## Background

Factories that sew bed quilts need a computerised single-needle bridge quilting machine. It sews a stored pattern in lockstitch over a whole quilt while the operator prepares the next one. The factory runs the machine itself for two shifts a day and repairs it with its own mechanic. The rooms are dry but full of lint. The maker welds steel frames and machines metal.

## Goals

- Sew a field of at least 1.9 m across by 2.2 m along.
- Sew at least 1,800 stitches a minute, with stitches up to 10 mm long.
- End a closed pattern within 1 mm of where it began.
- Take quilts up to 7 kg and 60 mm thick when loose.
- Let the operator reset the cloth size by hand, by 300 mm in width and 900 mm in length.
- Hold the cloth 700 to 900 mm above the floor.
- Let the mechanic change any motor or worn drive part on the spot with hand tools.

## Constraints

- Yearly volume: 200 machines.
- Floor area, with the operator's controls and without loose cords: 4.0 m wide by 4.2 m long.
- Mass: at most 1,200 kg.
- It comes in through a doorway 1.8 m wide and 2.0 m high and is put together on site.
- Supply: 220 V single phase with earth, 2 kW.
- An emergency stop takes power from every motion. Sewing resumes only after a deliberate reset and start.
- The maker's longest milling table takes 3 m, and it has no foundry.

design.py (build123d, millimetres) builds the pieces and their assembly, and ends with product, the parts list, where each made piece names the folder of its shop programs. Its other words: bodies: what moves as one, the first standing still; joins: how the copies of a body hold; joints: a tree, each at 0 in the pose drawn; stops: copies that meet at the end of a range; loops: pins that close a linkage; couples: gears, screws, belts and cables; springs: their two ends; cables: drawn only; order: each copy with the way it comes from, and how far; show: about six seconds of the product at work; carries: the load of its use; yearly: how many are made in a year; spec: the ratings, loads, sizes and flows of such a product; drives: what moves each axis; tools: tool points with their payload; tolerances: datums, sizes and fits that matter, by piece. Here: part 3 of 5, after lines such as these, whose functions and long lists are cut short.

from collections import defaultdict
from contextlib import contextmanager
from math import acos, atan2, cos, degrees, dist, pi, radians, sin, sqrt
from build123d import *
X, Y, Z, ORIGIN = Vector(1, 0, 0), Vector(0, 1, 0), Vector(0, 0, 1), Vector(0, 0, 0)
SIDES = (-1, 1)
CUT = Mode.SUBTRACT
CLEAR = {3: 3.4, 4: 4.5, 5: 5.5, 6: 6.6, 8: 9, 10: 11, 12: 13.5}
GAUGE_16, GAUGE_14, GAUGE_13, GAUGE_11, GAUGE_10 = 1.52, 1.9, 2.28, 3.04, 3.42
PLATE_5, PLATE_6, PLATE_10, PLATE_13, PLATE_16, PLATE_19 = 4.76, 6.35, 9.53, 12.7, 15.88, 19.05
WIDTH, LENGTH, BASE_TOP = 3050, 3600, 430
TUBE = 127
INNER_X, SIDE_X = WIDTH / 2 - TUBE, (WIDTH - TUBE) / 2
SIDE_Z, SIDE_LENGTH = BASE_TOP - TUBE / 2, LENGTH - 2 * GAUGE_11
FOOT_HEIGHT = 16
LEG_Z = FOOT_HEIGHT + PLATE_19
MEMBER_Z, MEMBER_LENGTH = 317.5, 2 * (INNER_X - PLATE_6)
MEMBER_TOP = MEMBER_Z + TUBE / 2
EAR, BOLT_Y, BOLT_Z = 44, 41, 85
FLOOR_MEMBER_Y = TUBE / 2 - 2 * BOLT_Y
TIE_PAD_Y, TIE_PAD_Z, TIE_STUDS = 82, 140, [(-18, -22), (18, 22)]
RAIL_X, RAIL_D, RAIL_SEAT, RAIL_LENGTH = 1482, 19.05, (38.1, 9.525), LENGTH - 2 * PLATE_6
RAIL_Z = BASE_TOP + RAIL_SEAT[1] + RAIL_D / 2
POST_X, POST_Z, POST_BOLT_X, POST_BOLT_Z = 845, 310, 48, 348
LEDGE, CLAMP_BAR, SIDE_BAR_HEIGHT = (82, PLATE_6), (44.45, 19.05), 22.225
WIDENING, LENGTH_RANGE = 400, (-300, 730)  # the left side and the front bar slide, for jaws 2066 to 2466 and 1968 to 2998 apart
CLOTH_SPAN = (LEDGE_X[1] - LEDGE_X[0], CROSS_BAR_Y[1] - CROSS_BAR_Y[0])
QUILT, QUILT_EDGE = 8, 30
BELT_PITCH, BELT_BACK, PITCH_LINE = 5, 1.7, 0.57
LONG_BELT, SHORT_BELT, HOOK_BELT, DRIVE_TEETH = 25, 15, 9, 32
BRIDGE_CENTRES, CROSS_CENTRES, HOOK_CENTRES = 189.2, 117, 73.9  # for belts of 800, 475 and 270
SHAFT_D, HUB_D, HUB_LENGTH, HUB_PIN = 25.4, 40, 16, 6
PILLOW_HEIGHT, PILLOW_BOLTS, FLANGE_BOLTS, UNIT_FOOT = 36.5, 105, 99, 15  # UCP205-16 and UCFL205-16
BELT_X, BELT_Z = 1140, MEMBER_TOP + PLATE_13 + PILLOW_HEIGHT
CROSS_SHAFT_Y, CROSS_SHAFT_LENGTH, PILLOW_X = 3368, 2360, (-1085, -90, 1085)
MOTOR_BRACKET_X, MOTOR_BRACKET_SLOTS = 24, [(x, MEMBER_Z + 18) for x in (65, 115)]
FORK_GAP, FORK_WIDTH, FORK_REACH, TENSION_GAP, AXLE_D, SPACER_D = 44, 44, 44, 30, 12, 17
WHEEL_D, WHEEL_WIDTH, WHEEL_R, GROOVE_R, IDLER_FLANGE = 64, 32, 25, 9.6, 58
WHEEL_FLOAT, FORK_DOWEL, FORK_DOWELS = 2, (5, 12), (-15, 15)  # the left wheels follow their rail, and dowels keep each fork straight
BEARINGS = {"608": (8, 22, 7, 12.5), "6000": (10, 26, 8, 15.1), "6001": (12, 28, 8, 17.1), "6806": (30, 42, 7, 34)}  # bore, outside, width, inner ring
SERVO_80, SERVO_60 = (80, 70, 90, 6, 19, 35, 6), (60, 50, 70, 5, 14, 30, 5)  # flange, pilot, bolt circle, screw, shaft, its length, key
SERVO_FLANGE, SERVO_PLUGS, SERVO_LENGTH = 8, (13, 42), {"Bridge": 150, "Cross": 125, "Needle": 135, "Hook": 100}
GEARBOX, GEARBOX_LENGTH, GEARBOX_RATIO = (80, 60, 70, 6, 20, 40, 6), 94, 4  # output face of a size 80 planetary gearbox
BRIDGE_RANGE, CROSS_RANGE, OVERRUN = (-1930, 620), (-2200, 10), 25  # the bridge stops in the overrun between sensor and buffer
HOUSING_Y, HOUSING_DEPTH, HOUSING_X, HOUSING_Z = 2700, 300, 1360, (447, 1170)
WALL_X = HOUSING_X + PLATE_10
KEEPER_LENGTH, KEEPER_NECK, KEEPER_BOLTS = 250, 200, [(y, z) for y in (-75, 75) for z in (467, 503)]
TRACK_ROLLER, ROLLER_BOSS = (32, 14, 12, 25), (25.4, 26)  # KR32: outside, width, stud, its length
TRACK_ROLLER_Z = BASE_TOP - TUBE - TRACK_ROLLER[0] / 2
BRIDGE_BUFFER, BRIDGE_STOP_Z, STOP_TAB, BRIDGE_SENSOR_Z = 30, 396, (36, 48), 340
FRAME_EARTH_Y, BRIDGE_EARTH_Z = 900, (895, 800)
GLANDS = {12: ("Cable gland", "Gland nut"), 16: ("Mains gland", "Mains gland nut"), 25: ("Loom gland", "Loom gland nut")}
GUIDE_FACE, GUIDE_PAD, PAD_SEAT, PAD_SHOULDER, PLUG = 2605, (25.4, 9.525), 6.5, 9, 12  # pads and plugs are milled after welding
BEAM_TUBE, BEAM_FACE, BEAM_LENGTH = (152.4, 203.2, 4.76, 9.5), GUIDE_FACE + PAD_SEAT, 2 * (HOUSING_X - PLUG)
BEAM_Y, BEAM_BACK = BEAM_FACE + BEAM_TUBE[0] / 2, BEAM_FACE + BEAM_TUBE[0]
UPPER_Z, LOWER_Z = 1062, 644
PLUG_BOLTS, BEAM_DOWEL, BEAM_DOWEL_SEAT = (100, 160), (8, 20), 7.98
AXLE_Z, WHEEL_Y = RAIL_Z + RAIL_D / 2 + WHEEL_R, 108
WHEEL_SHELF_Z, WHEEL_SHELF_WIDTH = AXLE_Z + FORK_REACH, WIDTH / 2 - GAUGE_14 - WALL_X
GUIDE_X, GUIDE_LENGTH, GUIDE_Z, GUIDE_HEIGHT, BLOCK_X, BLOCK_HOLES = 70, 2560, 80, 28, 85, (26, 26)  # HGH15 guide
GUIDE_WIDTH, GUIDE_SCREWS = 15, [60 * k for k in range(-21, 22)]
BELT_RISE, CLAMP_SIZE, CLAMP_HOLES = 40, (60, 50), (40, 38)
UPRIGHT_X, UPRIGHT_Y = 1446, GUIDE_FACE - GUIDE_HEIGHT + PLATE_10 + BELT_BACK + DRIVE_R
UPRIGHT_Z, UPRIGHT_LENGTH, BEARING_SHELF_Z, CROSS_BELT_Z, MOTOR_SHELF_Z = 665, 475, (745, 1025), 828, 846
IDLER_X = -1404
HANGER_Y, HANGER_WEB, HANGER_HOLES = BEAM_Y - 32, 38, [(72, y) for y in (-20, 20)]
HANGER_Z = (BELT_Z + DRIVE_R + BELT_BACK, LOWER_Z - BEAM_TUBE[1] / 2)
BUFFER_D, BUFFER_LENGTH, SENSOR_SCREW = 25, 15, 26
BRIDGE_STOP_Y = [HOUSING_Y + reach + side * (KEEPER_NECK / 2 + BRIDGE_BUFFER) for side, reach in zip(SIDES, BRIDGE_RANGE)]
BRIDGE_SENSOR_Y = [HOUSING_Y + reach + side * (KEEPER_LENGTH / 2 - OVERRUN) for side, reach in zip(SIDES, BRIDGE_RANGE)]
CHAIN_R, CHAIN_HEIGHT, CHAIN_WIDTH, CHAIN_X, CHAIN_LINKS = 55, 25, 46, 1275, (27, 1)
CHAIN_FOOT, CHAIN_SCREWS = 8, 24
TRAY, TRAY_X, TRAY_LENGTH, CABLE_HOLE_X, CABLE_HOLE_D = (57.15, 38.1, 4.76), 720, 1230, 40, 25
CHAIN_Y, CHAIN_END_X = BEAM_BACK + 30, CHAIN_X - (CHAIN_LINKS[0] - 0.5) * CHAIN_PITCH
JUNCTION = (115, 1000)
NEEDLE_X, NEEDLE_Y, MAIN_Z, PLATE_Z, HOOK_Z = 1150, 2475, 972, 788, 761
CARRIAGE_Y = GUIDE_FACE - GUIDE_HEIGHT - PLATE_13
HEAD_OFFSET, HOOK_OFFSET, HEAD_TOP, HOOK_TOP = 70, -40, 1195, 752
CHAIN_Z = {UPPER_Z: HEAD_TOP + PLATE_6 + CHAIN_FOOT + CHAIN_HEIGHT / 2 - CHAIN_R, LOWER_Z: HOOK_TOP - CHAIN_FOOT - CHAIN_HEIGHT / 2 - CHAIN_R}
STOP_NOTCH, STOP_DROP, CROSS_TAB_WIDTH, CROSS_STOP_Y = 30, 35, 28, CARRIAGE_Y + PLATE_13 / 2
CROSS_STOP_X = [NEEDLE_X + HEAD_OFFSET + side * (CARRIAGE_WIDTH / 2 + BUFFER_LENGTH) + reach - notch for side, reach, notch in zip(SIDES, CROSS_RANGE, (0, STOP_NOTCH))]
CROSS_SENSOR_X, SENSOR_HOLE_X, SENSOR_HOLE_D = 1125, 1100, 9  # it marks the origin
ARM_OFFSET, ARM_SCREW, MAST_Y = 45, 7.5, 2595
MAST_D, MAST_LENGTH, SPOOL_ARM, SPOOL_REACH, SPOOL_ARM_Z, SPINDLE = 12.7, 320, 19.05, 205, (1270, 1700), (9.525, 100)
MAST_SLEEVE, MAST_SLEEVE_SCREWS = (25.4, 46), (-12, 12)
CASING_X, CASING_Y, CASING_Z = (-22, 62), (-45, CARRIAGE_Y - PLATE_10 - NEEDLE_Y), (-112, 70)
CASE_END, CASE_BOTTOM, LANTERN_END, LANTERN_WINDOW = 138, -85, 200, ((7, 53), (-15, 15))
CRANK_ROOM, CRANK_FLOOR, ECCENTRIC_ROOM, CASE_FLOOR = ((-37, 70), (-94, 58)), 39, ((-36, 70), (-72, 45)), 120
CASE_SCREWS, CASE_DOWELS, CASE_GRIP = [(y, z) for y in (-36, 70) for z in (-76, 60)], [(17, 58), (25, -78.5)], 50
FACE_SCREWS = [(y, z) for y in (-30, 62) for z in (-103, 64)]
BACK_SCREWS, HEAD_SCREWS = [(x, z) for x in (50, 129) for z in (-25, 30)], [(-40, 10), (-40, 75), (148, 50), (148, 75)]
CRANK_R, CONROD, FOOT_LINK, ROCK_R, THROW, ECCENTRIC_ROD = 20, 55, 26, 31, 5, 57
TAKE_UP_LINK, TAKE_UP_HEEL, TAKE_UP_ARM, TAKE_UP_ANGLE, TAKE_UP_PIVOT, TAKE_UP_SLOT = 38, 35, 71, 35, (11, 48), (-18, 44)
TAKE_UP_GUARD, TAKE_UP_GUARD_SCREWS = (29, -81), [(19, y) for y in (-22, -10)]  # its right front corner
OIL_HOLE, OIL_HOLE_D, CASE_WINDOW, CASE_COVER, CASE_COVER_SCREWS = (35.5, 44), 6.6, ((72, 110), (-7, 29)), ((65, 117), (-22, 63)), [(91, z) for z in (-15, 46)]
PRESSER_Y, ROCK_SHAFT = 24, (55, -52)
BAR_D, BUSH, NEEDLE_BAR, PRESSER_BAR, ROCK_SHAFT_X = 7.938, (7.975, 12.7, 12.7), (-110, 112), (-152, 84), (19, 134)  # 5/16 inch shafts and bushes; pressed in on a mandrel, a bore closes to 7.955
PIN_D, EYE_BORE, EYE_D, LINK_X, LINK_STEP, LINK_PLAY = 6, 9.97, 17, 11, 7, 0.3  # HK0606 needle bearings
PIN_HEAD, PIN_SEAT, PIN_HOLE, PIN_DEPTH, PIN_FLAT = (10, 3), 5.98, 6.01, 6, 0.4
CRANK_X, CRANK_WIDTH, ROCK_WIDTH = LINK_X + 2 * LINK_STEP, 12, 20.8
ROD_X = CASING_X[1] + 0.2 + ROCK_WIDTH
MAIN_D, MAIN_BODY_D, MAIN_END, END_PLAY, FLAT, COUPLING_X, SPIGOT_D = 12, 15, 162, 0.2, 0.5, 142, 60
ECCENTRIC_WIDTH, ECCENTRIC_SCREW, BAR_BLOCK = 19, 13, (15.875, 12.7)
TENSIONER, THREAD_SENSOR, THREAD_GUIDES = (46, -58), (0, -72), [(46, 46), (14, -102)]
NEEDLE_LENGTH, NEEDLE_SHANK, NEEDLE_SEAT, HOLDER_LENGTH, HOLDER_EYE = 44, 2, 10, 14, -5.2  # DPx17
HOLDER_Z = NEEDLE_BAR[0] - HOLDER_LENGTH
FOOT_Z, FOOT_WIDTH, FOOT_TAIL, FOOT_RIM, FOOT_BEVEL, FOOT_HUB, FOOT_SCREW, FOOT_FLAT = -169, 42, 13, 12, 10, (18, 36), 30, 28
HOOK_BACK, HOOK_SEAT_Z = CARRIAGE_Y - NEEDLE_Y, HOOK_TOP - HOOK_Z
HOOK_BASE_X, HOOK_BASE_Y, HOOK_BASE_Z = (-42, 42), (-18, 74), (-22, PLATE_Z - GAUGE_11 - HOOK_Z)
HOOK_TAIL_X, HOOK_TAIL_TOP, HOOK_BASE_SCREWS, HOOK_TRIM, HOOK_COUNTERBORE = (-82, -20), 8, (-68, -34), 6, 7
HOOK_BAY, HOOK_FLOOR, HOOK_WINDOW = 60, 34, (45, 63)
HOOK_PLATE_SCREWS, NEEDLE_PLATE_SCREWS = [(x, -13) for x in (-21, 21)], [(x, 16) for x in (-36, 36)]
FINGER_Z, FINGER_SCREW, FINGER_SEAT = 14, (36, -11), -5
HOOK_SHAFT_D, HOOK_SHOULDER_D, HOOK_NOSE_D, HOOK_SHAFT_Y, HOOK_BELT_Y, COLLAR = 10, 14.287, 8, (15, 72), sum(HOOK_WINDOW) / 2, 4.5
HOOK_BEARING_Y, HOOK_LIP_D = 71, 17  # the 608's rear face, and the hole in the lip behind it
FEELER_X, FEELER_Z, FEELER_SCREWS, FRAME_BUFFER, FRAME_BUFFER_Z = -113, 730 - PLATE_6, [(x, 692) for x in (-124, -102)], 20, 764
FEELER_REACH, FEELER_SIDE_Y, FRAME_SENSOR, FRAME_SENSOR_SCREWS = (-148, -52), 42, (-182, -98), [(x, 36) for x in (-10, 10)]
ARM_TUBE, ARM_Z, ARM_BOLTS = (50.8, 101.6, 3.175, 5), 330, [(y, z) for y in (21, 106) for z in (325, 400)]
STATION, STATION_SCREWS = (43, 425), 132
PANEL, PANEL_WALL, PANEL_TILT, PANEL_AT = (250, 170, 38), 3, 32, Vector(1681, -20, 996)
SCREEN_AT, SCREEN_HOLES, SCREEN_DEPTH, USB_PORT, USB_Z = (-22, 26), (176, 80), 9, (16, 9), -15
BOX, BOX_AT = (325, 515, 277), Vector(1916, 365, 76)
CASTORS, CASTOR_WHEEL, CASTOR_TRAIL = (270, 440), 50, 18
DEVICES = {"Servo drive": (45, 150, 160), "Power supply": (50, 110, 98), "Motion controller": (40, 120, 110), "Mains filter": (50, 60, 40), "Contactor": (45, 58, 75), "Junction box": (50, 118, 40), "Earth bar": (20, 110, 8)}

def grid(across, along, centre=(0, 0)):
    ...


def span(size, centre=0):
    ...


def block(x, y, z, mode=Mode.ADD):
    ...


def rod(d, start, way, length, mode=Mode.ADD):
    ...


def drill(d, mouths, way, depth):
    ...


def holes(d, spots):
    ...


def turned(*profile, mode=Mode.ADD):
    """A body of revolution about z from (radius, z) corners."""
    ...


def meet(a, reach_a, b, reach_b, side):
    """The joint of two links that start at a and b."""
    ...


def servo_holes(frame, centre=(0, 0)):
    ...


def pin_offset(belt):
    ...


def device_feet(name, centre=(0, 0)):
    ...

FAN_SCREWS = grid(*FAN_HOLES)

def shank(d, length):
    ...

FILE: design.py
def make_bobbin_basket():
    with BuildPart() as basket:
        turned((0, -11), (19.5, -11), (19.5, -5), (20.7, -5), (20.7, -3), (19.5, -3), (19.5, -1.5), (12.8, -1.5), (12.8, -9), (2, -9), (2, 5), (0, 5))
        block(span(12), (12.9, 18.4), (-2, 6))
        block(span(4), (12, 20), span(2.6), CUT)  # needle slot
        block(span(4.6), (13.4, 20), (2, 6), CUT)  # notch for the retainer
        turned((1.5, 3), (2.1, 3), (2.1, 4), (1.5, 4), mode=CUT)  # latch groove
    return basket.part


def make_bobbin_case():
    with BuildPart() as case:
        turned((2.05, -8.9), (2.9, -8.9), (2.9, 2), (11.9, 2), (11.9, -8.9), (12.7, -8.9), (12.7, 3.95), (1.6, 3.95), (1.6, 3.05), (2.05, 3.05))
    return case.part


def make_bobbin():
    with BuildPart() as bobbin:
        turned((3, -8.8), (11.7, -8.8), (11.7, -8), (10.5, -8), (10.5, 1.1), (11.7, 1.1), (11.7, 1.9), (3, 1.9))
    return bobbin.part


def make_thread_tensioner():
    with BuildPart() as tensioner:
        shank(4, 7)
        turned((0, 0), (9, 0), (9, 7), (13, 7), (11, 9), (13, 11), (6, 12), (4.5, 22), (9, 22), (9, 29), (0, 29))
        rod(1, (0, 0, 5), -X, 17)  # check spring
    return tensioner.part


def make_thread_break_sensor():
    with BuildPart() as sensor:
        shank(4, 7)
        turned((0, 0), (10, 0), (10, 12), (3, 12), (3, 14), (8, 14), (5, 16.5), (8, 19), (0, 19))
    return sensor.part


def make_thread_guide():
    with BuildPart() as guide:
        shank(4, 7)
        rod(7, ORIGIN, Z, 16)
        drill(2.5, [(0, -5, 12)], Y, 10)
    return guide.part


def make_thread_cone():
    with BuildPart() as cone:
        turned((5, 0), (22, 0), (21, 10), (36, 14), (30, 104), (14, 110), (13, 118), (5, 118))
    return cone.part


def make_quilt():
    size = [length - 2 * QUILT_EDGE for length in CLOTH_SPAN]
    hem = [(inset - size[0] / 2, rise) for inset, rise in ((0, SIDE_BAR_HEIGHT - CLAMP_BAR[1]), (24, SIDE_BAR_HEIGHT - CLAMP_BAR[1]), (84, 0))]
    underside = hem + [(-x, z) for x, z in hem[::-1]]
    with BuildPart() as quilt:
        with BuildSketch(Plane.XZ):
            Polygon(*underside, *[(x, z + QUILT) for x, z in underside[::-1]], align=None)
        extrude(amount=size[1] / 2, both=True)
        with Locations(*[(x, y, QUILT) for x, y in grid(size[0] + 36, size[1] - 120)]):  # bunched corners
            Cone(40, 30, 52, align=(Align.CENTER, Align.CENTER, Align.MIN))
        fillet(quilt.edges().group_by(Axis.Z)[-1], 24)
    return quilt.part


def make_display():
    with BuildPart() as display:
        with BuildSketch():
            RectangleRounded(SCREEN_HOLES[0] + 8, 100, 8)
            holes(3.2, grid(*SCREEN_HOLES))
        extrude(amount=-1.6)
        block(span(165), span(100), (0, SCREEN_DEPTH - PANEL_WALL - 0.3))
        block((-99, -82), span(14), (-9.5, -1.6))  # USB-A socket
        block(span(40), (-46, -36), (-10, -1.6))  # power, data and key sockets
    return display.part


def make_button_station():
    with BuildPart() as station:
        with BuildSketch():
            RectangleRounded(24, STATION_SCREWS + 14, 4)
            holes(CLEAR[4], [(0, y) for y in span(STATION_SCREWS)])
        extrude(amount=3)
        with BuildSketch():
            RectangleRounded(58, 118, 5)
        extrude(amount=36)
        block(span(50), span(110), (3, 33.7), CUT)
        drill(22.4, [(0, y, 36) for y in span(62)], -Z, 4)
        drill(12, [(0, 0, 16)], -Y, 60)
    return station.part


def make_panel_device(head, high):
    """A button, lamp or socket for a 22 mm hole."""
    with BuildPart() as device:
        turned((0, -28), (11, -28), (11, -8), (11.7, -2.4), (11, -2.4), (11, 0), (14.5, 0), (14.5, 5), (10, 5), (10, high - 8), (head / 2, high - 8), (head / 2, high - 3), (head / 2 - 3, high), (0, high))
    return device.part


def make_breaker():
    with BuildPart() as breaker:
        block(span(36), span(80), (-62, 0))
        block(span(36), span(45), (0, 10))
        block(span(32), span(9, 6), (10, 20))
        drill(4, [(0, y, 0) for y in span(64)], -Z, 9)
    return breaker.part


def make_fan():
    with BuildPart() as fan:
        with BuildSketch():
            RectangleRounded(80, 80, 4)
            holes(76, [(0, 0)])
            holes(CLEAR[4], FAN_SCREWS)
            Circle(17)
            with PolarLocations(27, 7):
                Rectangle(23, 12)
        extrude(amount=25)
    return fan.part


def make_castor_fork():
    axle = CASTOR_WHEEL / 2 - BOX_AT.Z
    with BuildPart() as fork:
        turned((0, -18), (20, -18), (20, -6), (11, -6), (11, 0), (5, 0), (5, 16), (0, 16))
        with BuildSketch(Plane.YZ):
            Polygon((-18, -18), (CASTOR_TRAIL - 8, axle - 8), (CASTOR_TRAIL + 8, axle - 8), (19, -18), align=None)
        extrude(amount=17, both=True)
        block(span(28), span(200), (-22, -BOX_AT.Z), CUT)
        rod(8, (-17, CASTOR_TRAIL, axle), X, 34)
    return fork.part


def make_castor_wheel():
    centre = (-13, CASTOR_TRAIL, CASTOR_WHEEL / 2 - BOX_AT.Z)
    with BuildPart() as wheel:
        rod(CASTOR_WHEEL, centre, X, 26)
        chamfer(wheel.edges().filter_by(GeomType.CIRCLE), 3)
        drill(8.2, [centre], X, 26)
    return wheel.part


def make_mains_plug():
    with BuildPart() as body:
        turned((0, 0), (6, 0), (7, 22), (18, 30), (18, 55), (0, 55))
        for angle in (90, 210, 330):
            rod(4.5, (9 * cos(radians(angle)), 9 * sin(radians(angle)), 55), Z, 19)
    return body.part


def make_device(name):
    """A cased unit on two screw feet, with its terminal strip on top."""
    width, length, height = DEVICES[name]
    with BuildPart() as device:
        with BuildSketch():
            RectangleRounded(width - 10, length + 26, 3)
            holes(CLEAR[4], device_feet(name))
        extrude(amount=2)
        block(span(width), span(length), (0, height))
        block(span(14), span(length - 12), (height, height + 10))
    return device.part


# Placing: each copy with its body, its joins and its step in the order of assembly

PLACES, BODIES, FASTENERS, GRIPS = defaultdict(list), defaultdict(list, base=[]), {}, {}
JOINS, JOINTS, STOPS, LOOPS, COUPLES, SPRINGS, ORDER = [], [], [], [], [], [], []
FRAME_SIDE, THREAD_LOCK, NYLON_PATCH = "left frame side", "thread lock", "nylon patch"  # the patch where thread lock would crack a plastic
FRONT_BAR, FRONT_SLIDE = "front frame bar", "front frame slide"
BENCH = [ORDER]
STANDARDS = {"Cap screw": "ISO4762", "Button screw": "ISO7380", "Countersunk screw": "ISO10642", "Hex bolt": "ISO4017", "Set screw": "ISO4026"}


def at(origin, z=Z, x=None):
    return Plane(origin, x_dir=x or (Y if abs(z.X) > 0.9 else X), z_dir=z).location


def turn(frame, way):
    return (frame * Pos(way)).position - frame.position


def fit(piece, body, *places):
    names = [f"{piece}-{len(PLACES[piece]) + k + 1}" for k in range(len(places))]
    PLACES[piece] += places
    BODIES[body] += names
    return names


def put(copies, way=None, travel=60, **how):
    BENCH[-1].append({"put": list(copies), **({"from": [round(v, 4) for v in way], "travel": travel} if way else {}), **how})


def mount(piece, body, place, way=None, travel=60, to=(), by="weld", **how):
    (copy,) = fit(piece, body, place)
    put([copy], way, travel, **how)
    JOINS.extend([copy, other, by] for other in to)
    return copy


def screws(kind, d, length, body, heads, way, frame=Pos(), travel=None, lock=None):
    """Screws whose heads bear at those points and look along way; those that travel or turn get thread lock."""
    piece = f"{kind} M{d}x{length}" if kind in STANDARDS else f"{kind} {d}x{length}"
    if lock is None and body not in ("base", FRAME_SIDE, FRONT_BAR, FRONT_SLIDE):
        lock = THREAD_LOCK
    if lock:
        piece += ", " + lock
    FASTENERS[piece] = {"bought": f"{STANDARDS[kind]} M{d}x{length}" if kind in STANDARDS else f"TAPPING {d}x{length}"}
    names = fit(piece, body, *[frame * at(head, way) for head in heads])
    put(names, turn(frame, way), travel or length + 4)
    return names


def captive(piece, body, host, spots, way, frame=Pos(), by="press", travel=25):
    """Nuts that are fixed in a tube or sheet and look along way."""
    nuts = fit(piece, body, *[frame * at(spot, way) for spot in spots])
    put(nuts, turn(frame, way), travel)
    JOINS.extend([nut, host, by] for nut in nuts)


def rivet_nuts(body, host, spots, way, frame=Pos(), d=8):
    captive(f"Rivet nut M{d}", body, host, spots, way, frame, "crimp")


def earth(body, place):
    mount("Earth lug", body, place, turn(place, Z), 280)
    screws("Button screw", 4, 8, body, [(0, 0, 1)], Z, place, lock=False)  # the lug's teeth lock it


def gland(d, body, place, wall, travel):
    """A cable gland that stands on a sheet's outside, with its nut; it is returned as its piece and number."""
    piece, nut = GLANDS[d]
    mount(piece, body, place, turn(place, Z), 12)
    mount(nut, body, place * at((0, 0, -wall), -Z), turn(place, -Z), travel)
    return piece, len(PLACES[piece]) - 1


@contextmanager
def group(name, way=None, travel=60, **how):
    """What is built on the bench and then put in as one."""
    BENCH.append([])
    yield
    ORDER.append({"group": name, "steps": BENCH.pop()})
    put(["@" + name], way, travel, **how)


def hinge(body, on, place, **more):
    JOINTS.append({"name": body, "type": "hinge", "on": on, "moves": body, "at": place.position, "axis": turn(place, Z), **more})


def slide(name, on, body, point, axis, **more):
    JOINTS.append({"name": name, "type": "slide", "on": on, "moves": body, "at": point, "axis": axis, **more})


def belted(follows, drive, between, belt, **more):
    COUPLES.append({"follows": follows, "drive": drive, "between": between, "belt": belt, **more})


def bearing(size, place, way, seat, outer_body, inner_body, travel=20, floats=False):
    """It is pressed into its housing, or, if its outer ring floats, on to its shaft."""
    rings = fit(f"Bearing {size} outer ring", outer_body, place) + fit(f"Bearing {size} inner ring", inner_body, place)
    put(rings, way, travel)
    JOINS.append([rings[floats], seat, "press"])
    return rings[1]


def servo(name, body, rotor, place, sense=1):
    put(fit(f"{name} servo motor", body, place) + fit(f"{name} servo rotor", rotor, place), turn(place, -Z), 45)
    hinge(rotor, body, place * at(ORIGIN, sense * Z))


def pinned_pulley(piece, body, shaft, place, belt, way, travel):
    pulley = mount(piece, body, place, way, travel)
    mount("Spring pin", body, place * at((HUB_D / 2, 0, pin_offset(belt)), -X), turn(place, X), 45, to=[pulley, shaft], by="press")
    return pulley


def bearing_unit(piece, body, shaft_body, place, way, travel):
    put(fit(piece, body, place) + fit(piece + " insert", shaft_body, place), way, travel)
    screws("Set screw", 6, 6, shaft_body, [(SHAFT_D / 2 + 6, 0, 15.5)], X, place)


def bolted_fork(body, fork, bolt):
    mount("Fork", body, fork)
    screws("Hex bolt", 10, bolt, body, [(0, 0, GAUGE_10)], Z, fork)


def roller(piece, name, body, fork, spacers="Outer spacer"):
    """A wheel or idler on two bearings; the fork's x is the axle."""
    axle = fork * at((0, 0, FORK_REACH), X)
    way, half, width = turn(axle, Z), WHEEL_WIDTH / 2, BEARINGS["6001"][2]
    with group(name, turn(fork, Z), 90):
        wheel = mount(piece, name, axle)
        bearing("6001", axle * Pos(0, 0, -half), -way, wheel, name, body)
        mount("Inner spacer", body, axle * Pos(0, 0, width - half), way)
        bearing("6001", axle * Pos(0, 0, half - width), way, wheel, name, body)
    put(fit(spacers, body, *[axle * at((0, 0, side * half), side * Z) for side in SIDES]), turn(fork, Z))
    mount("Axle screw", body, axle * Pos(0, 0, FORK_GAP / 2 + GAUGE_10), way, 70)
    mount("Lock nut M10", body, axle * at((0, 0, -FORK_GAP / 2 - GAUGE_10), -Z), -way, 20)
    hinge(name, body, axle)
    return wheel


def tensioner(name, body, fork):
    """An idler whose bolt is held between two nuts on a tab."""
    ahead = turn(fork, Z)
    with group(name + " fork", ahead, 160):
        bolted_fork(body, fork, 60)
        mount("Nut M10", body, fork * at(ORIGIN, -Z), -ahead)
        mount("Nut M10", body, fork * Pos(0, 0, -TENSION_GAP), -ahead)
    mount("Washer M10", body, fork * at((0, 0, -TENSION_GAP - PLATE_6), -Z), -ahead, 25)
    mount("Nut M10", body, fork * at((0, 0, -TENSION_GAP - PLATE_6 - 2), -Z), -ahead, 25)
    return roller("Idler", name, body, fork)


ENDS = {"front": Pos(), "rear": Pos(0, LENGTH, 0) * Rot(0, 0, 180)}  # the rear is the front turned round
POST_BOLTS = [side * POST_X + x for side in SIDES for x in span(2 * POST_BOLT_X)]

def place_side_frame(side, name):
    x, inward, wall = side * SIDE_X, -side * X, side * INNER_X
    with group(name.lower() + " side frame", -inward if side > 0 else None, 100):
        beam = mount(name + " side beam", "base", Pos(x, LENGTH / 2, SIDE_Z))
        seat = mount("Rail seat", "base", Pos(side * RAIL_X, LENGTH / 2, BASE_TOP + RAIL_SEAT[1] / 2), Z, to=[beam])
        mount("Bridge rail", "base", Pos(side * RAIL_X, LENGTH / 2, RAIL_Z), Z, to=[seat])  # stitch welded
        for y, out in ((LENGTH, Y), (0, -Y)):
            centre = y - out.Y * TUBE / 2
            leg = mount("Leg", "base", at((x, centre, LEG_Z), Z, inward), -Z, to=[beam])
            upper, lower = ([(wall, along, z) for along in span(2 * BOLT_Y, centre)] for z in span(-2 * BOLT_Z, MEMBER_Z))
            rivet_nuts("base", beam, upper, inward, d=10)
            rivet_nuts("base", leg, [*lower, (wall, centre + out.Y * BOLT_Y, TUBE / 2 + BOLT_Z)], inward, d=10)
            mount("Foot plate", "base", Pos(x, centre, FOOT_HEIGHT), -Z, to=[leg])
            mount("Beam cap", "base", at((x, y, SIDE_Z), -out), out, to=[beam])
            mount("Rail end tab", "base", at((side * RAIL_X, y, BASE_TOP), -out, -out.Y * -X), out, to=[seat])
        for end, y in zip(SIDES, BRIDGE_STOP_Y):
            stop = (side * (INNER_X - STOP_TAB[0] / 2), y, BRIDGE_STOP_Z)
            mount("Buffer tab", "base", at(stop, end * Y, inward), inward, to=[beam])
            mount("Bridge buffer", "base", at(stop, -end * Y), -end * Y)
        if side > 0:
            rivet_nuts("base", beam, [(WIDTH / 2, *spot) for spot in ARM_BOLTS], X)
            earth("base", at((x, FRAME_EARTH_Y, BASE_TOP - TUBE), -Z, -Y))
        pad = at((side * INNER_X, TIE_PAD_Y, TIE_PAD_Z), inward, -side * Y)
        mount("Tie pad", "base", pad, inward, to=[leg])
        put(fit("Tie stud", "base", *[pad * Pos(*spot, 35.5) for spot in TIE_STUDS]), inward)
        put(fit("Levelling foot", "base", *[at((x, y, FOOT_HEIGHT), -Z) for y in span(LENGTH - TUBE, LENGTH / 2)]), -Z)


def place_base():
    place_side_frame(-1, "Left")
    for end, frame in ENDS.items():
        for piece, plate, y, z in ((end.title() + " member", "Member flange", TUBE / 2, MEMBER_Z), ("Floor member", "Floor flange", FLOOR_MEMBER_Y, TUBE / 2)):
            with group(f"{end} {plate.split()[0].lower()} weldment", X, 100):
                tube_copy = mount(piece, "base", frame * Pos(0, y, z))
                for side in SIDES:
                    mount(plate, "base", frame * at((side * MEMBER_LENGTH / 2, y, z), side * X, side * Y), turn(frame, side * X), to=[tube_copy])
                if piece != "Floor member":
                    rivet_nuts("base", tube_copy, [(x, 0, POST_BOLT_Z) for x in POST_BOLTS], -Y, frame)
                if piece == "Rear member":
                    rivet_nuts("base", tube_copy, [(x, LENGTH - TUBE, high) for x, high in MOTOR_BRACKET_SLOTS], -Y)
                for x in span(2 * BELT_X) if piece == "Front member" else ():
                    mount("Tension tab", "base", at((x, 0, BELT_Z), -Y), -Y, to=[tube_copy])
                for x in PILLOW_X if piece == "Rear member" else ():
                    mount("Pillow shelf", "base", Pos(x, CROSS_SHAFT_Y, MEMBER_TOP), Z, to=[tube_copy])
    bolts = [*grid(2 * BOLT_Y, 2 * BOLT_Z, (TUBE / 2, MEMBER_Z)), (FLOOR_MEMBER_Y + BOLT_Y, TUBE / 2 + BOLT_Z)]
    for side in SIDES:
        if side > 0:
            place_side_frame(1, "Right")
        screws("Hex bolt", 10, 30, "base", [(side * MEMBER_LENGTH / 2, along, z) for y, z in bolts for along in (y, LENGTH - y)], -side * X, travel=80, lock=THREAD_LOCK)


def place_bridge_drive():
    body, pinion = "cross shaft", "gearbox output"
    line = Pos(0, CROSS_SHAFT_Y, BELT_Z)
    output = at((MOTOR_BRACKET_X + PLATE_6, CROSS_SHAFT_Y, BELT_Z - BRIDGE_CENTRES), -X, -Z)
    motor, hub = output * Pos(0, 0, -GEARBOX_LENGTH), output * Pos(0, 0, MOTOR_BRACKET_X + PLATE_6)
    with group("bridge motor unit", -Y):
        mount("Bridge motor bracket", "base", at((MOTOR_BRACKET_X, CROSS_SHAFT_Y, BELT_Z - BRIDGE_CENTRES), X))
        gears = fit("Bridge gearbox input", "bridge rotor", output) + fit("Bridge gearbox output", pinion, output)
        put(fit("Bridge gearbox", "base", output) + gears, X)
        screws("Cap screw", 6, 16, "base", [(*spot, PLATE_6) for spot in servo_holes(GEARBOX)], Z, output, lock=THREAD_LOCK)
        servo("Bridge", "base", "bridge rotor", motor)
        screws("Cap screw", 6, 20, "base", [(*spot, -SERVO_FLANGE) for spot in servo_holes(SERVO_80)], -Z, motor, lock=THREAD_LOCK)
        small = mount("Bridge motor pulley", pinion, hub, -X)
        screws("Set screw", 4, 6, pinion, [(GEARBOX[4] / 2 + 6, 0, 0)], X, hub)
    screws("Hex bolt", 8, 25, "base", [(x, LENGTH - TUBE - PLATE_6, z) for x, z in MOTOR_BRACKET_SLOTS], -Y, lock=THREAD_LOCK)
    with group("cross shaft unit", Z, 150):
        shaft = mount("Cross shaft", body, line)
        large = pinned_pulley("Bridge reduction pulley", body, shaft, line * at(ORIGIN, -X, Z), LONG_BELT, X, 1250)
        for x in sorted(PILLOW_X, key=abs):
            bearing_unit("Pillow block", "base", body, line * at((x, 0, 0), X), X if x > 0 else -X, 1220 - abs(x))
        pulleys = [pinned_pulley("Drive pulley", body, shaft, line * at((side * BELT_X, 0, 0), side * X, Z), LONG_BELT, side * X, 70) for side in SIDES]
    screws("Hex bolt", 12, 30, "base", [(x, y, UNIT_FOOT - PILLOW_HEIGHT) for x in PILLOW_X for y in span(PILLOW_BOLTS)], Z, line, lock=THREAD_LOCK)
    # The endless belt is hung on the shaft before the blocks are bolted down, and only laid on its pulleys here
    belt = mount("Bridge reduction belt", "base", line * at((0, 0, -BRIDGE_CENTRES), X, Z), in_place="wound")
    hinge(body, "base", line * at(ORIGIN, X))
    belted(body, "bridge travel", [pulleys[0], "Belt clamp-3"], "Bridge belt-1", ratio=-360 / (DRIVE_TEETH * BELT_PITCH))
    hinge(pinion, "base", output)
    belted(pinion, body, [small, large], belt)
    COUPLES.append({"follows": "bridge rotor", "drive": pinion, "ratio": GEARBOX_RATIO, "between": gears, "unit": True})
    for k, side in enumerate(SIDES):
        idler = tensioner(f"bridge idler {k + 1}", "base", at((side * BELT_X, TENSION_GAP, BELT_Z), Y, side * X))
        belted(f"bridge idler {k + 1}", body, [idler, pulleys[k]], f"Bridge belt-{k + 1}")


def place_end_plate(side, name):
    out = side * X
    with group(name + " end plate", out if side > 0 else None, 200):
        plate = mount("End plate", "bridge", at((HOUSING_X if side > 0 else -WALL_X, HOUSING_Y, HOUSING_Z[0]), X))
        shelf = mount("Wheel shelf", "bridge", at((side * WALL_X, HOUSING_Y, WHEEL_SHELF_Z), Z, out), out, to=[plate])
        for y in span(2 * WHEEL_Y + 44, HOUSING_Y + side * PLATE_6 / 2):
            mount("Shelf gusset", "bridge", at((side * WALL_X, y, WHEEL_SHELF_Z + PLATE_10), -side * Y, out), Z, to=[plate, shelf])
        if side > 0:
            for z in BEARING_SHELF_Z:
                mount("Bearing shelf", "bridge", Pos(UPRIGHT_X, UPRIGHT_Y, z), out, to=[plate])
            mount("Motor shelf", "bridge", Pos(UPRIGHT_X, UPRIGHT_Y + CROSS_CENTRES, MOTOR_SHELF_Z), out, to=[plate])
        else:
            for level in (LOWER_Z, UPPER_Z):
                mount("Idler bracket", "bridge", at((IDLER_X - FORK_REACH - TENSION_GAP - PLATE_6, UPRIGHT_Y, level + BELT_RISE), X), out, to=[plate])
        for end, y in zip(ENDS, span(2 * WHEEL_Y, HOUSING_Y)):
            body, fork = f"{name} {end} wheel", at((side * RAIL_X, y, WHEEL_SHELF_Z), -Z, out)
            for along in FORK_DOWELS:
                mount("Fork dowel", "bridge", fork * Pos(0, along, GAUGE_10 - FORK_DOWEL[1]), -Z, 20, to=[shelf], by="press")
            with group(body + " unit", -Z):
                bolted_fork("bridge", fork, 30)
                wheel = roller("Bridge wheel", body, "bridge", fork, "Outer spacer" if side > 0 else "Float spacer")
            mount("Washer M10", "bridge", Pos(side * RAIL_X, y, WHEEL_SHELF_Z + PLATE_10), Z, 25)
            mount("Lock nut M10", "bridge", Pos(side * RAIL_X, y, WHEEL_SHELF_Z + PLATE_10 + 2), Z, 25)
            COUPLES.append({"follows": body, "drive": "bridge travel", "between": [wheel, f"Bridge rail-{1 + (side > 0)}"], "friction": True})


def place_beam(name, level, body, offset):
    with group(name.lower() + " with guides", X, 100):
        beam = mount(name, "bridge", Pos(0, BEAM_Y, level))
        for side in SIDES:
            mount(name + " plug", "bridge", at((side * BEAM_LENGTH / 2, BEAM_Y, level), side * X), side * X, to=[beam])
        floor = CHAIN_Z[level] - CHAIN_R - CHAIN_HEIGHT / 2
        mount(name + " tray", "bridge", at((TRAY_X, BEAM_BACK, floor), -Z, -X), Y, to=[beam])
        for z in span(2 * GUIDE_Z, level):
            mount(name + " pad", "bridge", at((GUIDE_X, BEAM_FACE, z), -Y), -Y, to=[beam])  # stitch welded
        mount("Beam grommet", "bridge", at((CABLE_HOLE_X, BEAM_BACK, CHAIN_Z[level] - CHAIN_R), -Y), Y, 15, to=[beam], by="snap")
        if level == UPPER_Z:
            for side, x in zip(SIDES, CROSS_STOP_X):
                mount("Cross buffer tab", "bridge", at((x, CROSS_STOP_Y, level - STOP_DROP), side * X, -Y), -Y, to=[beam])
            mount("Sensor grommet", "bridge", at((SENSOR_HOLE_X, BEAM_FACE, level), Y), -Y, 15, to=[beam], by="snap")
        else:
            rivet_nuts("bridge", beam, [(side * (BELT_X + x), HANGER_Y + y, HANGER_Z[1]) for side in SIDES for x, y in HANGER_HOLES], -Z)
        for z in span(2 * GUIDE_Z, level):
            rail = at((GUIDE_X, GUIDE_FACE, z), -Y)
            mount("Guide rail", "bridge", rail, -Y)
            screws("Cap screw", 4, 16, "bridge", [(x, 0, 9.7) for x in GUIDE_SCREWS], Z, rail, 25)
            for x in span(2 * BLOCK_X, NEEDLE_X + offset):
                mount("Guide block", body, at((x, GUIDE_FACE, z), -Y), X, 400)


def place_cross_drive():
    body, line = "upright shaft", Pos(UPRIGHT_X, UPRIGHT_Y, 0)
    motor = line * at((0, CROSS_CENTRES, MOTOR_SHELF_Z + PLATE_5), -Z, -X)
    servo("Cross", "bridge", "cross rotor", motor)
    screws("Cap screw", 5, 20, "bridge", [(*spot, -SERVO_FLANGE) for spot in servo_holes(SERVO_60)], -Z, motor)
    put(fit("Nut M5", "bridge", *[motor * Pos(*spot, PLATE_5) for spot in servo_holes(SERVO_60)]), -Z, 15)
    hub = motor * Pos(0, 0, MOTOR_SHELF_Z + PLATE_5 - CROSS_BELT_Z)
    small = mount("Cross motor pulley", "cross rotor", hub, -Z, 40)
    screws("Set screw", 4, 4, "cross rotor", [(SERVO_60[4] / 2 + 4, 0, 0)], X, hub)
    with group("upright shaft unit", -Y, 150):
        shaft = mount("Upright shaft", body, line * Pos(0, 0, UPRIGHT_Z))
        large = pinned_pulley("Cross reduction pulley", body, shaft, line * at((0, 0, CROSS_BELT_Z), -Z), SHORT_BELT, -Z, 200)
        for z, way in zip(BEARING_SHELF_Z, (-Z, Z)):
            bearing_unit("Flange bearing", "bridge", body, line * Pos(0, 0, z + PLATE_13 + 16), way, 140)
        pulleys = [pinned_pulley("Drive pulley", body, shaft, line * Pos(0, 0, level + BELT_RISE), LONG_BELT, way, 70) for level, way in ((LOWER_Z, -Z), (UPPER_Z, Z))]
    screws("Hex bolt", 12, 30, "bridge", [(x, 0, z + PLATE_13 + UNIT_FOOT) for z in BEARING_SHELF_Z for x in span(FLANGE_BOLTS)], Z, line)
    # The endless belt is hung on the shaft before that goes in, and only laid on its pulleys here
    belt = mount("Cross reduction belt", "bridge", line * at((0, CROSS_CENTRES, CROSS_BELT_Z), Z, -Y), in_place="wound")
    hinge(body, "bridge", line * Pos(0, 0, CROSS_BELT_Z))
    belted(body, "cross travel", [pulleys[1], "Belt clamp-2"], "Cross belt-2", ratio=360 / (DRIVE_TEETH * BELT_PITCH))
    belted("hook travel", body, ["Belt clamp-1", pulleys[0]], "Cross belt-1", ratio=DRIVE_TEETH * BELT_PITCH / 360)
    belted("cross rotor", body, [small, large], belt)
    for k, level in enumerate((LOWER_Z, UPPER_Z)):
        belt = mount("Cross belt", "bridge", Pos(IDLER_X, UPRIGHT_Y, level + BELT_RISE), in_place="threaded")
        belted(f"cross idler {k + 1}", body, [f"Idler-{k + 3}", pulleys[k]], belt)


def place_carriage(piece, body, level, offset, top):
    plate = at((NEEDLE_X + offset, CARRIAGE_Y + PLATE_13, level), -Y)
    mount("Belt clamp", body, plate * at((0, BELT_RISE, -PLATE_10), -Z), path=[[0, 3, 0], [0, 0, -45], [0, -60, 0]])
    mount("Clamp spacer", body, plate * Pos(0, BELT_RISE, -PLATE_10), -Y)
    mount(piece, body, plate, -Y)
    screws("Cap screw", 4, 12, body, [(*spot, PLATE_13 - 5.5) for centre in grid(2 * BLOCK_X, 2 * GUIDE_Z) for spot in grid(*BLOCK_HOLES, centre)], Z, plate, 20)
    screws("Cap screw", 5, 30, body, [(*spot, PLATE_13) for spot in grid(*CLAMP_HOLES, (0, BELT_RISE))], Z, plate)
    arm = Pos(NEEDLE_X + ARM_OFFSET, CARRIAGE_Y, top)
    if level == UPPER_Z:
        with group("thread stand", Z):
            mount("Chain arm", body, arm * at((0, 0, PLATE_6), -Z, -X))
            place_thread_stand(Pos(NEEDLE_X + ARM_OFFSET, MAST_Y, 0))
    else:
        mount("Chain arm", body, arm, Z, 30)
    screws("Button screw", 5, 16, body, [(x, PLATE_13 / 2, PLATE_6) for x in span(2 * ARM_SCREW)], Z, arm)
    end = at((NEEDLE_X + ARM_OFFSET, CHAIN_Y, top + PLATE_6), Z) if level == UPPER_Z else at((NEEDLE_X + ARM_OFFSET, CHAIN_Y, top), -Z)
    put(fit("Cable chain", "bridge", at((CHAIN_X, CHAIN_Y, CHAIN_Z[level]), -Y)) + fit("Chain end", body, end), Y, 150)
    screws("Countersunk screw", 4, 12, body, [(0, y, -PLATE_6) for y in span(CHAIN_SCREWS)], -Z, end)
    screws("Button screw", 4, 8, "bridge", [(CHAIN_END_X, y, CHAIN_Z[level] - CHAIN_R - CHAIN_HEIGHT / 2 + 3) for y in span(CHAIN_SCREWS, CHAIN_Y)], Z)


def place_spool_arm(place):
    mount("Spool arm", "head", place, Z, MAST_LENGTH)
    screws("Set screw", 6, 8, "head", [(MAST_D / 2 + 8, 0, 0)], X, place)


def place_thread_stand(mast):
    foot, joint, top = (mast * Pos(0, 0, HEAD_TOP + PLATE_6 + k * MAST_LENGTH) for k in range(3))
    mount("Thread mast", "head", foot, Z)
    screws("Cap screw", 6, 20, "head", [(0, 0, HEAD_TOP)], -Z, mast)
    place_spool_arm(mast * Pos(0, 0, SPOOL_ARM_Z[0]))
    mount("Mast sleeve", "head", joint, Z)
    upper = mount("Thread mast", "head", top * at(ORIGIN, -Z), Z)
    screws("Set screw", 6, 6, "head", [(0, MAST_D / 2 + 6, z) for z in MAST_SLEEVE_SCREWS], Y, joint)
    place_spool_arm(mast * Pos(0, 0, SPOOL_ARM_Z[1]))
    mount("Mast cap", "head", top, Z, 20, to=[upper], by="press")
    seat = mast * Pos(-SPOOL_REACH, 0, SPOOL_ARM_Z[0] + SPOOL_ARM / 2)
    mount("Spool dish", "head", seat, Z)
    mount("Spool spindle", "head", seat * Pos(0, 0, GAUGE_16), Z)
    screws("Cap screw", 4, 30, "head", [(0, 0, -SPOOL_ARM)], -Z, seat)


def place_keeper(side, name):
    out = side * X
    plate = at((side * WALL_X, HOUSING_Y, TRACK_ROLLER_Z), out, side * Y)
    with group(name + " keeper", path=[[0, 0, -90], [-side * 90, 0, 0]]):
        keeper = mount("Bridge keeper", "bridge", plate)
        seats = [plate * Pos(y, 0, PLATE_13 + ROLLER_BOSS[1]) for y in span(2 * side * WHEEL_Y)]
        for seat in seats:
            mount("Roller boss", "bridge", seat, out, to=[keeper])
        for end, seat in zip(ENDS, seats):
            body = f"{name} {end} track roller"
            (ring,) = fit("Track roller", body, seat * Pos(0, 0, 0.6))
            put([*fit("Track roller stud", "bridge", seat), ring], out, 30)
            hinge(body, "bridge", seat * Pos(0, 0, TRACK_ROLLER[1] / 2))
            COUPLES.append({"follows": body, "drive": "bridge travel", "between": [f"{name.title()} side beam-1", ring], "friction": True})
    screws("Hex bolt", 10, 20, "bridge", [(side * HOUSING_X, HOUSING_Y + y, z) for y, z in KEEPER_BOLTS], -out)


def place_bridge():
    slide("bridge travel", "base", "bridge", (0, HOUSING_Y, RAIL_Z), Y, range=BRIDGE_RANGE)
    # The head has its whole range with the cloth frame at its widest; at any other setting the feeler arm ends the travel.
    slide("cross travel", "bridge", "head", (NEEDLE_X + HEAD_OFFSET, GUIDE_FACE - 10, UPPER_Z), X, range=CROSS_RANGE, after={"frame width": -WIDENING})
    slide("hook travel", "bridge", "hook carriage", (NEEDLE_X + HOOK_OFFSET, GUIDE_FACE - 10, LOWER_Z), X)
    with group("bridge", Z, 300):
        place_end_plate(-1, "left")
        for k, level in enumerate((LOWER_Z, UPPER_Z)):
            tensioner(f"cross idler {k + 1}", "bridge", at((IDLER_X - FORK_REACH, UPRIGHT_Y, level + BELT_RISE), X, -Z))
        place_beam("Lower beam", LOWER_Z, "hook carriage", HOOK_OFFSET)
        place_beam("Upper beam", UPPER_Z, "head", HEAD_OFFSET)
        for side in SIDES:
            if side > 0:
                place_end_plate(1, "right")
            screws("Hex bolt", 10, 20, "bridge", [(side * WALL_X, *spot) for level in (LOWER_Z, UPPER_Z) for spot in grid(*PLUG_BOLTS, (BEAM_Y, level))], side * X)
            for beam, level in (("Lower", LOWER_Z), ("Upper", UPPER_Z)):  # reamed together once the two beams' rails are set parallel
                for z in span(PLUG_BOLTS[1], level):
                    seats = [f"{piece}-{1 + (side > 0)}" for piece in ("End plate", beam + " beam plug")]
                    mount("Beam dowel", "bridge", at((side * WALL_X, BEAM_Y, z), -side * X), side * X, 25, to=seats, by="press")
    place_cross_drive()
    for side, x in zip(SIDES, CROSS_STOP_X):
        mount("Buffer", "bridge", at((x, CROSS_STOP_Y, UPPER_Z - STOP_DROP), -side * X), -side * X, 20)
    for side, name in zip(SIDES, ("left", "right")):
        place_keeper(side, name)
    for k in range(2):
        STOPS.append({"joint": "cross travel", "at": CROSS_RANGE[k], "between": ["Head carriage-1", f"Buffer-{k + 1}"]})
        STOPS.append({"joint": "bridge travel", "at": BRIDGE_RANGE[k], "between": ["Bridge keeper-1", f"Bridge buffer-{k + 1}"]})
    sensors = [("Limit sensor", "bridge", at((CROSS_SENSOR_X, BEAM_FACE, UPPER_Z), -Y))]
    sensors += [("Bridge limit sensor", "base", at((INNER_X, y, BRIDGE_SENSOR_Z), -X, -end * Y)) for end, y in zip(SIDES, BRIDGE_SENSOR_Y)]
    for piece, body, place in sensors:
        mount(piece, body, place, turn(place, Z))
        screws("Button screw", 4, 8, body, [(SENSOR_SCREW, 0, 3)], Z, place)
    junction = at((WALL_X, HOUSING_Y + JUNCTION[0], JUNCTION[1]), X)
    mount("Junction box", "bridge", junction, X, 200)
    screws("Button screw", 4, 8, "bridge", [(*foot, 2) for foot in device_feet("Junction box")], Z, junction, lock=NYLON_PATCH)
    for z in BRIDGE_EARTH_Z:
        earth("bridge", at((WALL_X, HOUSING_Y + JUNCTION[0], z), X, -Z))
    place_carriage("Hook carriage", "hook carriage", LOWER_Z, HOOK_OFFSET, HOOK_TOP)
    place_carriage("Head carriage", "head", UPPER_Z, HEAD_OFFSET, HEAD_TOP)
    for side in SIDES:
        mount("Belt hanger", "bridge", at((side * (BELT_X + HANGER_WEB), HANGER_Y, HANGER_Z[0]), side * X, side * Y), -Z)
        screws("Cap screw", 8, 25, "bridge", [(side * (BELT_X + x), HANGER_Y + y, HANGER_Z[1] - PLATE_5) for x, y in HANGER_HOLES], -Z)
        mount("Bridge belt", "base", at((side * BELT_X, TENSION_GAP + FORK_REACH, BELT_Z), X), in_place="threaded")
        clamp = at((side * BELT_X, HANGER_Y, HANGER_Z[0]), -Z, Y)
        mount("Belt clamp", "bridge", clamp, path=[[0, 0, -10], [-side * 80, 0, 0]])
        screws("Cap screw", 5, 16, "bridge", [(*spot, -PLATE_5) for spot in grid(*CLAMP_HOLES)], -Z, clamp)


HEAD = Pos(NEEDLE_X, NEEDLE_Y, MAIN_Z)
CRANK_PIN, WRIST = (0, CRANK_R), (0, CRANK_R - CONROD)
TAKE_UP_JOINT = meet(CRANK_PIN, TAKE_UP_HEEL, TAKE_UP_PIVOT, TAKE_UP_LINK, 1)
ROCK_PIN = meet((0, THROW), ECCENTRIC_ROD, ROCK_SHAFT, ROCK_R, -1)
FOOT_PIN = (PRESSER_Y, ROCK_PIN[1] - sqrt(FOOT_LINK**2 - (ROCK_PIN[0] - PRESSER_Y) ** 2))


def in_head(x, spot, toward=None, way=X):
    """A place on a pin's axis in the head, with its own x toward the link's other end."""
    return HEAD * at((x, *spot), way, toward and Vector(0, toward[0] - spot[0], toward[1] - spot[1]))


def place_link(piece, body, place, eyes):
    copy = mount(piece, body, place)
    for eye in eyes:
        mount("Needle bearing", body, place * Pos(eye, 0, 0.15), X, 15, to=[copy], by="press")
    return copy


def link_pin(body, host, x, spot, way):
    mount("Link pin", body, in_head(x, spot, way=way), way, 20, to=[host], by="press")


def place_bar_link(piece, bar, top, low):
    place_link(piece, piece.lower(), in_head(LINK_X + LINK_PLAY, top, low), [0, dist(top, low)])
    link_pin(bar, mount("Bar block", bar, HEAD * Pos(0, *low), -X, 20), LINK_X + LINK_STEP, low, X)


def place_head():
    first, second, right = LINK_X + LINK_PLAY, LINK_X + LINK_STEP, CASING_X[1]
    main, rock = "needle shaft", "rock shaft"
    with group("sewing head", path=[[0, 0, 0.5], [0, -200, 0]]):
        casing = mount("Head casing", "head", HEAD)
        for y in (0, PRESSER_Y):
            for z, way in zip(CASING_Z, (-Z, Z)):
                mount("Bronze bush", "head", HEAD * at((0, y, z), -way), way, 20, to=[casing], by="press")
        mount("Bronze bush", "head", in_head(CRANK_FLOOR, ROCK_SHAFT), X, 30, to=[casing], by="press")
        ring = bearing("6001", in_head(right - 8, (0, 0)), X, casing, "head", main)
        shaft = mount("Main shaft", main, in_head(CRANK_X, (0, 0), (-1, 0)), X, to=[ring], by="press")
        mount("Crank", main, in_head(CRANK_X, (0, 0)), -X, 70)
        screws("Set screw", 6, 8, main, [(CRANK_X + CRANK_WIDTH / 2, FLAT - MAIN_D / 2 - 8, 0)], -Y, HEAD, 45)
        cranks = [in_head(x, ROCK_SHAFT, ROCK_PIN) for x in (second, ROD_X - ROCK_WIDTH)]
        grip = [(FLAT - BAR_D / 2 - 6, 0, ROCK_WIDTH / 2)]
        with group("rock shaft with crank", -X, 170):
            mount("Rock shaft", rock, in_head(0, ROCK_SHAFT, ROCK_PIN) * at(ORIGIN, -X, Z))
            crank = mount("Rock crank", rock, cranks[0], -X)
            screws("Set screw", 5, 6, rock, grip, -X, cranks[0])
            with group("foot link with block", -X):
                place_bar_link("Foot link", "presser bar", ROCK_PIN, FOOT_PIN)
            link_pin(rock, crank, LINK_X, ROCK_PIN, -X)
        with group("eccentric with rod", X, 110):
            rod_copy = place_link("Eccentric rod", "eccentric rod", in_head(ROD_X + LINK_PLAY, (0, THROW), ROCK_PIN), [ECCENTRIC_ROD])
            ring = bearing("6806", in_head(ROD_X, (0, THROW)), X, rod_copy, "eccentric rod", main)
            mount("Eccentric", main, in_head(ROD_X, (0, THROW)), X, to=[ring], by="press")
            link_pin(rock, mount("Rock crank", rock, cranks[1], -X), ROD_X + LINK_STEP, ROCK_PIN, X)
        screws("Set screw", 5, 6, rock, grip, -X, cranks[1])
        screws("Set screw", 6, 8, main, [(ROD_X + ECCENTRIC_SCREW, FLAT - MAIN_BODY_D / 2 - 8, 0)], -Y, HEAD)
        with group("take-up lever with link", path=[[0, 0, -18], [0, 42, 0], [-60, 0, 0]]):
            lever = place_link("Take-up lever", "take-up lever", in_head(second + LINK_PLAY, CRANK_PIN, TAKE_UP_JOINT), [0])
            with group("take-up link", -X):
                place_link("Take-up link", "take-up link", in_head(first, TAKE_UP_PIVOT, TAKE_UP_JOINT), [0, TAKE_UP_LINK])
            link_pin("take-up lever", lever, LINK_X + LINK_PLAY / 2, TAKE_UP_JOINT, -X)
        link_pin("head", casing, LINK_X, TAKE_UP_PIVOT, -X)
        with group("needle rod with block", -X):
            place_bar_link("Needle rod", "needle bar", CRANK_PIN, WRIST)
        mount("Crank pin", main, in_head(LINK_X, CRANK_PIN, (-1, CRANK_R), -X), -X)
        screws("Set screw", 5, 6, main, [(CRANK_X + CRANK_WIDTH / 2, PIN_FLAT - PIN_D / 2 - 6, CRANK_R)], -Y, HEAD, 45)
        for piece, spot, z in (("Needle bar", WRIST, NEEDLE_BAR[0]), ("Presser bar", FOOT_PIN, PRESSER_BAR[0])):
            mount(piece, piece.lower(), HEAD * Pos(0, spot[0], z), Z, 250)
            screws("Set screw", 5, 6, piece.lower(), [(-BAR_D / 2 - 6, *spot)], -X, HEAD, 30)
        mount("Needle holder", "needle bar", HEAD * Pos(0, 0, HOLDER_Z), -Z, 15)
        mount("Needle", "needle bar", HEAD * Pos(0, 0, HOLDER_Z + NEEDLE_SEAT), -Z, 15)
        screws("Set screw", 3, 3, "needle bar", [(NEEDLE_SHANK / 2 + 3, 0, HOLDER_Z + NEEDLE_SEAT / 2)], X, HEAD)
        mount("Presser foot", "presser bar", HEAD * Pos(0, 0, FOOT_Z), -Z, 25)
        screws("Set screw", 4, 5, "presser bar", [(0, PRESSER_Y + BAR_D / 2 - PIN_FLAT + 5, FOOT_Z + FOOT_SCREW)], Y, HEAD)
        for spot in CASE_DOWELS:
            mount("Dowel", "head", in_head(right - 8, spot), X, 20, to=[casing], by="press")
        bearing("6001", in_head(CASE_FLOOR - END_PLAY, (0, 0)), X, shaft, "head", main, 50, floats=True)
        with group("eccentric case with bush", X, 110):
            case = mount("Eccentric case", "head", HEAD)
            mount("Bronze bush", "head", in_head(CASE_FLOOR, ROCK_SHAFT), X, 30, to=[case], by="press")
        screws("Cap screw", 6, 60, "head", [(right + CASE_GRIP, *spot) for spot in CASE_SCREWS], X, HEAD, 90)
        mount("Coupling housing", "head", HEAD * Pos(CASE_END, 0, 0), X)
        mount("Coupling", main, in_head(COUPLING_X, (0, 0), (-1, 0)), X, 70)
        motor = in_head(LANTERN_END, (0, 0), (-1, 0), -X)
        servo("Needle", "head", main, motor, -1)  # the crank pin leaves the top toward the front
        screws("Cap screw", 6, 80, "head", [(*spot, -SERVO_FLANGE) for spot in servo_holes(SERVO_80)], -Z, motor)
        screws("Set screw", 6, 8, main, [(COUPLING_X + 11, FLAT - MAIN_D / 2 - 8, 0), (COUPLING_X + 37, -SERVO_80[4] / 2 - 8, 0)], -Y, HEAD, 40)
        mount("Face cover", "head", in_head(CASING_X[0] - PLATE_5, (0, 0)), -X)
        screws("Cap screw", 4, 12, "head", [(CASING_X[0] - PLATE_5, *spot) for spot in FACE_SCREWS], -X, HEAD)
        for piece, spots in (("Thread tensioner", [TENSIONER]), ("Thread break sensor", [THREAD_SENSOR]), ("Thread guide", THREAD_GUIDES)):
            put(fit(piece, "head", *[HEAD * at((x, CASING_Y[0], z), -Y) for x, z in spots]), -Y, 15)
        mount("Oil plug", "head", HEAD * at((OIL_HOLE[0], CASING_Y[0], OIL_HOLE[1]), -Y), -Y, 12, to=[casing], by="press")
        mount("Take-up guard", "head", HEAD * at((*TAKE_UP_GUARD, 0), Y, -X), Z, 100)
        screws("Button screw", 4, 8, "head", [(*spot, CASING_Z[1] + GAUGE_16) for spot in TAKE_UP_GUARD_SCREWS], Z, HEAD)
        hatch = HEAD * at((0, CASING_Y[0], 0), -Y)
        mount("Inspection cover", "head", hatch, -Y)
        screws("Button screw", 4, 8, "head", [(*spot, GAUGE_16) for spot in CASE_COVER_SCREWS], Z, hatch)
        mount("Head plate", "head", HEAD * at((0, CASING_Y[1] + PLATE_10, 0), -Y), Y)
        screws("Countersunk screw", 6, 20, "head", [(x, CASING_Y[1] + PLATE_10, z) for x, z in BACK_SCREWS], Y, HEAD)
    screws("Cap screw", 6, 20, "head", [(x, CASING_Y[1], z) for x, z in HEAD_SCREWS], -Y, HEAD)
    for body, on, x, spot in (("needle rod", main, first, CRANK_PIN), ("take-up lever", main, second, CRANK_PIN), ("take-up link", "head", first, TAKE_UP_PIVOT),
                              ("eccentric rod", main, ROD_X, (0, THROW)), (rock, "head", CRANK_FLOOR, ROCK_SHAFT), ("foot link", rock, first, ROCK_PIN)):
        hinge(body, on, in_head(x + 3, spot))
    for body, y in (("needle bar", 0), ("presser bar", PRESSER_Y)):
        slide(body, "head", body, (NEEDLE_X, NEEDLE_Y + y, MAIN_Z), Z)
    for pair, x, spot in ((("needle rod", "needle bar"), first, WRIST), (("take-up link", "take-up lever"), first, TAKE_UP_JOINT),
                          (("eccentric rod", rock), ROD_X, ROCK_PIN), (("foot link", "presser bar"), first, FOOT_PIN)):
        LOOPS.append({"between": pair, "at": in_head(x + 3, spot).position, "axis": X})


HOOK = Pos(NEEDLE_X, NEEDLE_Y, HOOK_Z)


def place_hook_unit():
    body, spin, top, face = "hook carriage", "hook shaft", HOOK_BASE_Z[1], HOOK_FLOOR - PLATE_6
    motor, front = HOOK * at((0, face, -HOOK_CENTRES), Y, Z), HOOK * at(ORIGIN, -Y)
    with group("hook unit", path=[[0, 0, 2], [0, -200, 0]]):
        base = mount("Hook base", body, HOOK)
        mount("Wave washer", body, HOOK * at((0, HOOK_BEARING_Y, 0), Y), -Y, 100)
        bearing("608", HOOK * at((0, HOOK_BEARING_Y, 0), -Y), -Y, "Hook shaft-1", body, spin, 100, floats=True)  # a sleeve through the lip backs its inner ring for the shaft
        small = mount("Hook pulley", spin, HOOK * at((0, HOOK_BELT_Y, 0), -Y, Z), X)
        mount("Hook collar", spin, HOOK * at((0, HOOK_FLOOR + BEARINGS["6000"][2], 0), Y), -Y, 70)
        with group("hook shaft with bearing", -Y, 100):  # a stepped sleeve presses it home by shaft and outer ring together
            shaft = mount("Hook shaft", spin, HOOK * at((0, HOOK_SHAFT_Y[1], 0), -Y, Z))
            ring = bearing("6000", HOOK * at((0, HOOK_FLOOR, 0), Y), Y, base, body, spin, 50)
            JOINS.append([ring, shaft, "press"])
        screws("Set screw", 4, 5, spin, [(0, HOOK_BELT_Y, HOOK_SHAFT_D / 2 - FLAT + 5)], Z, HOOK, 30)
        with group("hook motor unit", -Y, 110):
            mount("Hook motor plate", body, HOOK * at((0, HOOK_FLOOR, 0), -Y))
            servo("Hook", body, "hook rotor", motor)
            screws("Cap screw", 5, 16, body, [(*spot, -SERVO_FLANGE) for spot in servo_holes(SERVO_60)], -Z, motor)
            hub = motor * Pos(0, 0, HOOK_BELT_Y - face)
            large = mount("Hook motor pulley", "hook rotor", hub, Y)
            screws("Set screw", 4, 6, "hook rotor", [(SERVO_60[4] / 2 + 6, 0, 0)], X, hub, 25)
        # The endless belt is hung in the window before the shaft goes through, and only laid on its pulleys here
        belt = mount("Hook belt", body, HOOK * at((0, HOOK_BELT_Y, -HOOK_CENTRES), Y, Z), in_place="wound")
        screws("Cap screw", 5, 16, body, [(x, face, z) for x, z in HOOK_PLATE_SCREWS], -Y, HOOK)
        put(fit("Rotary hook", spin, HOOK * at(ORIGIN, -Y, Z)) + fit("Bobbin basket", body, front), -Y)  # slid along its shaft to 0.05 from the needle
        screws("Set screw", 4, 5, spin, [(0, 21, HOOK_NOSE_D / 2 - FLAT + 5)], Z, HOOK, 30)
        mount("Basket retainer", body, HOOK * Pos(0, 0, FINGER_Z), Z)
        screws("Button screw", 3, 8, body, [(*FINGER_SCREW, FINGER_Z + GAUGE_11)], Z, HOOK)
        mount("Needle plate", body, HOOK * Pos(0, 0, top), Z)
        screws("Countersunk screw", 3, 8, body, [(*spot, top + GAUGE_11) for spot in NEEDLE_PLATE_SCREWS], Z, HOOK)
        mount("Bobbin", body, front, -Y)
        mount("Bobbin case", body, front, -Y, to=["Bobbin basket-1"], by="snap")  # the race gets a drop of oil from this side with each bobbin
    screws("Cap screw", 6, 20, body, [(x, HOOK_BACK + PLATE_13 / 2, HOOK_TAIL_TOP - HOOK_COUNTERBORE) for x in HOOK_BASE_SCREWS], Z, HOOK, 50)
    hinge(spin, body, HOOK * at((0, HOOK_FLOOR, 0), Y))
    belted("hook rotor", spin, [large, small], belt)

def place_feeler():
    body, arm, rise = "hook carriage", Pos(NEEDLE_X, NEEDLE_Y, FEELER_Z), FRAME_BUFFER_Z - FEELER_Z
    sensor = arm * Pos(*FRAME_SENSOR, PLATE_6)
    with group("feeler", -Y):
        mount("Feeler arm", body, arm)
        for spot, way in (((FEELER_REACH[0], FEELER_SIDE_Y), -X), ((FEELER_X, FEELER_REACH[1]), -Y)):
            mount("Frame buffer", body, arm * at((*spot, rise), way), way, 15)
        mount("Frame sensor", body, sensor, Z)
        screws("Cap screw", 4, 16, body, [(*spot, 10) for spot in FRAME_SENSOR_SCREWS], Z, sensor, 30, NYLON_PATCH)
    screws("Cap screw", 6, 16, body, [(NEEDLE_X + x, CARRIAGE_Y - PLATE_6, z) for x, z in FEELER_SCREWS], -Y)
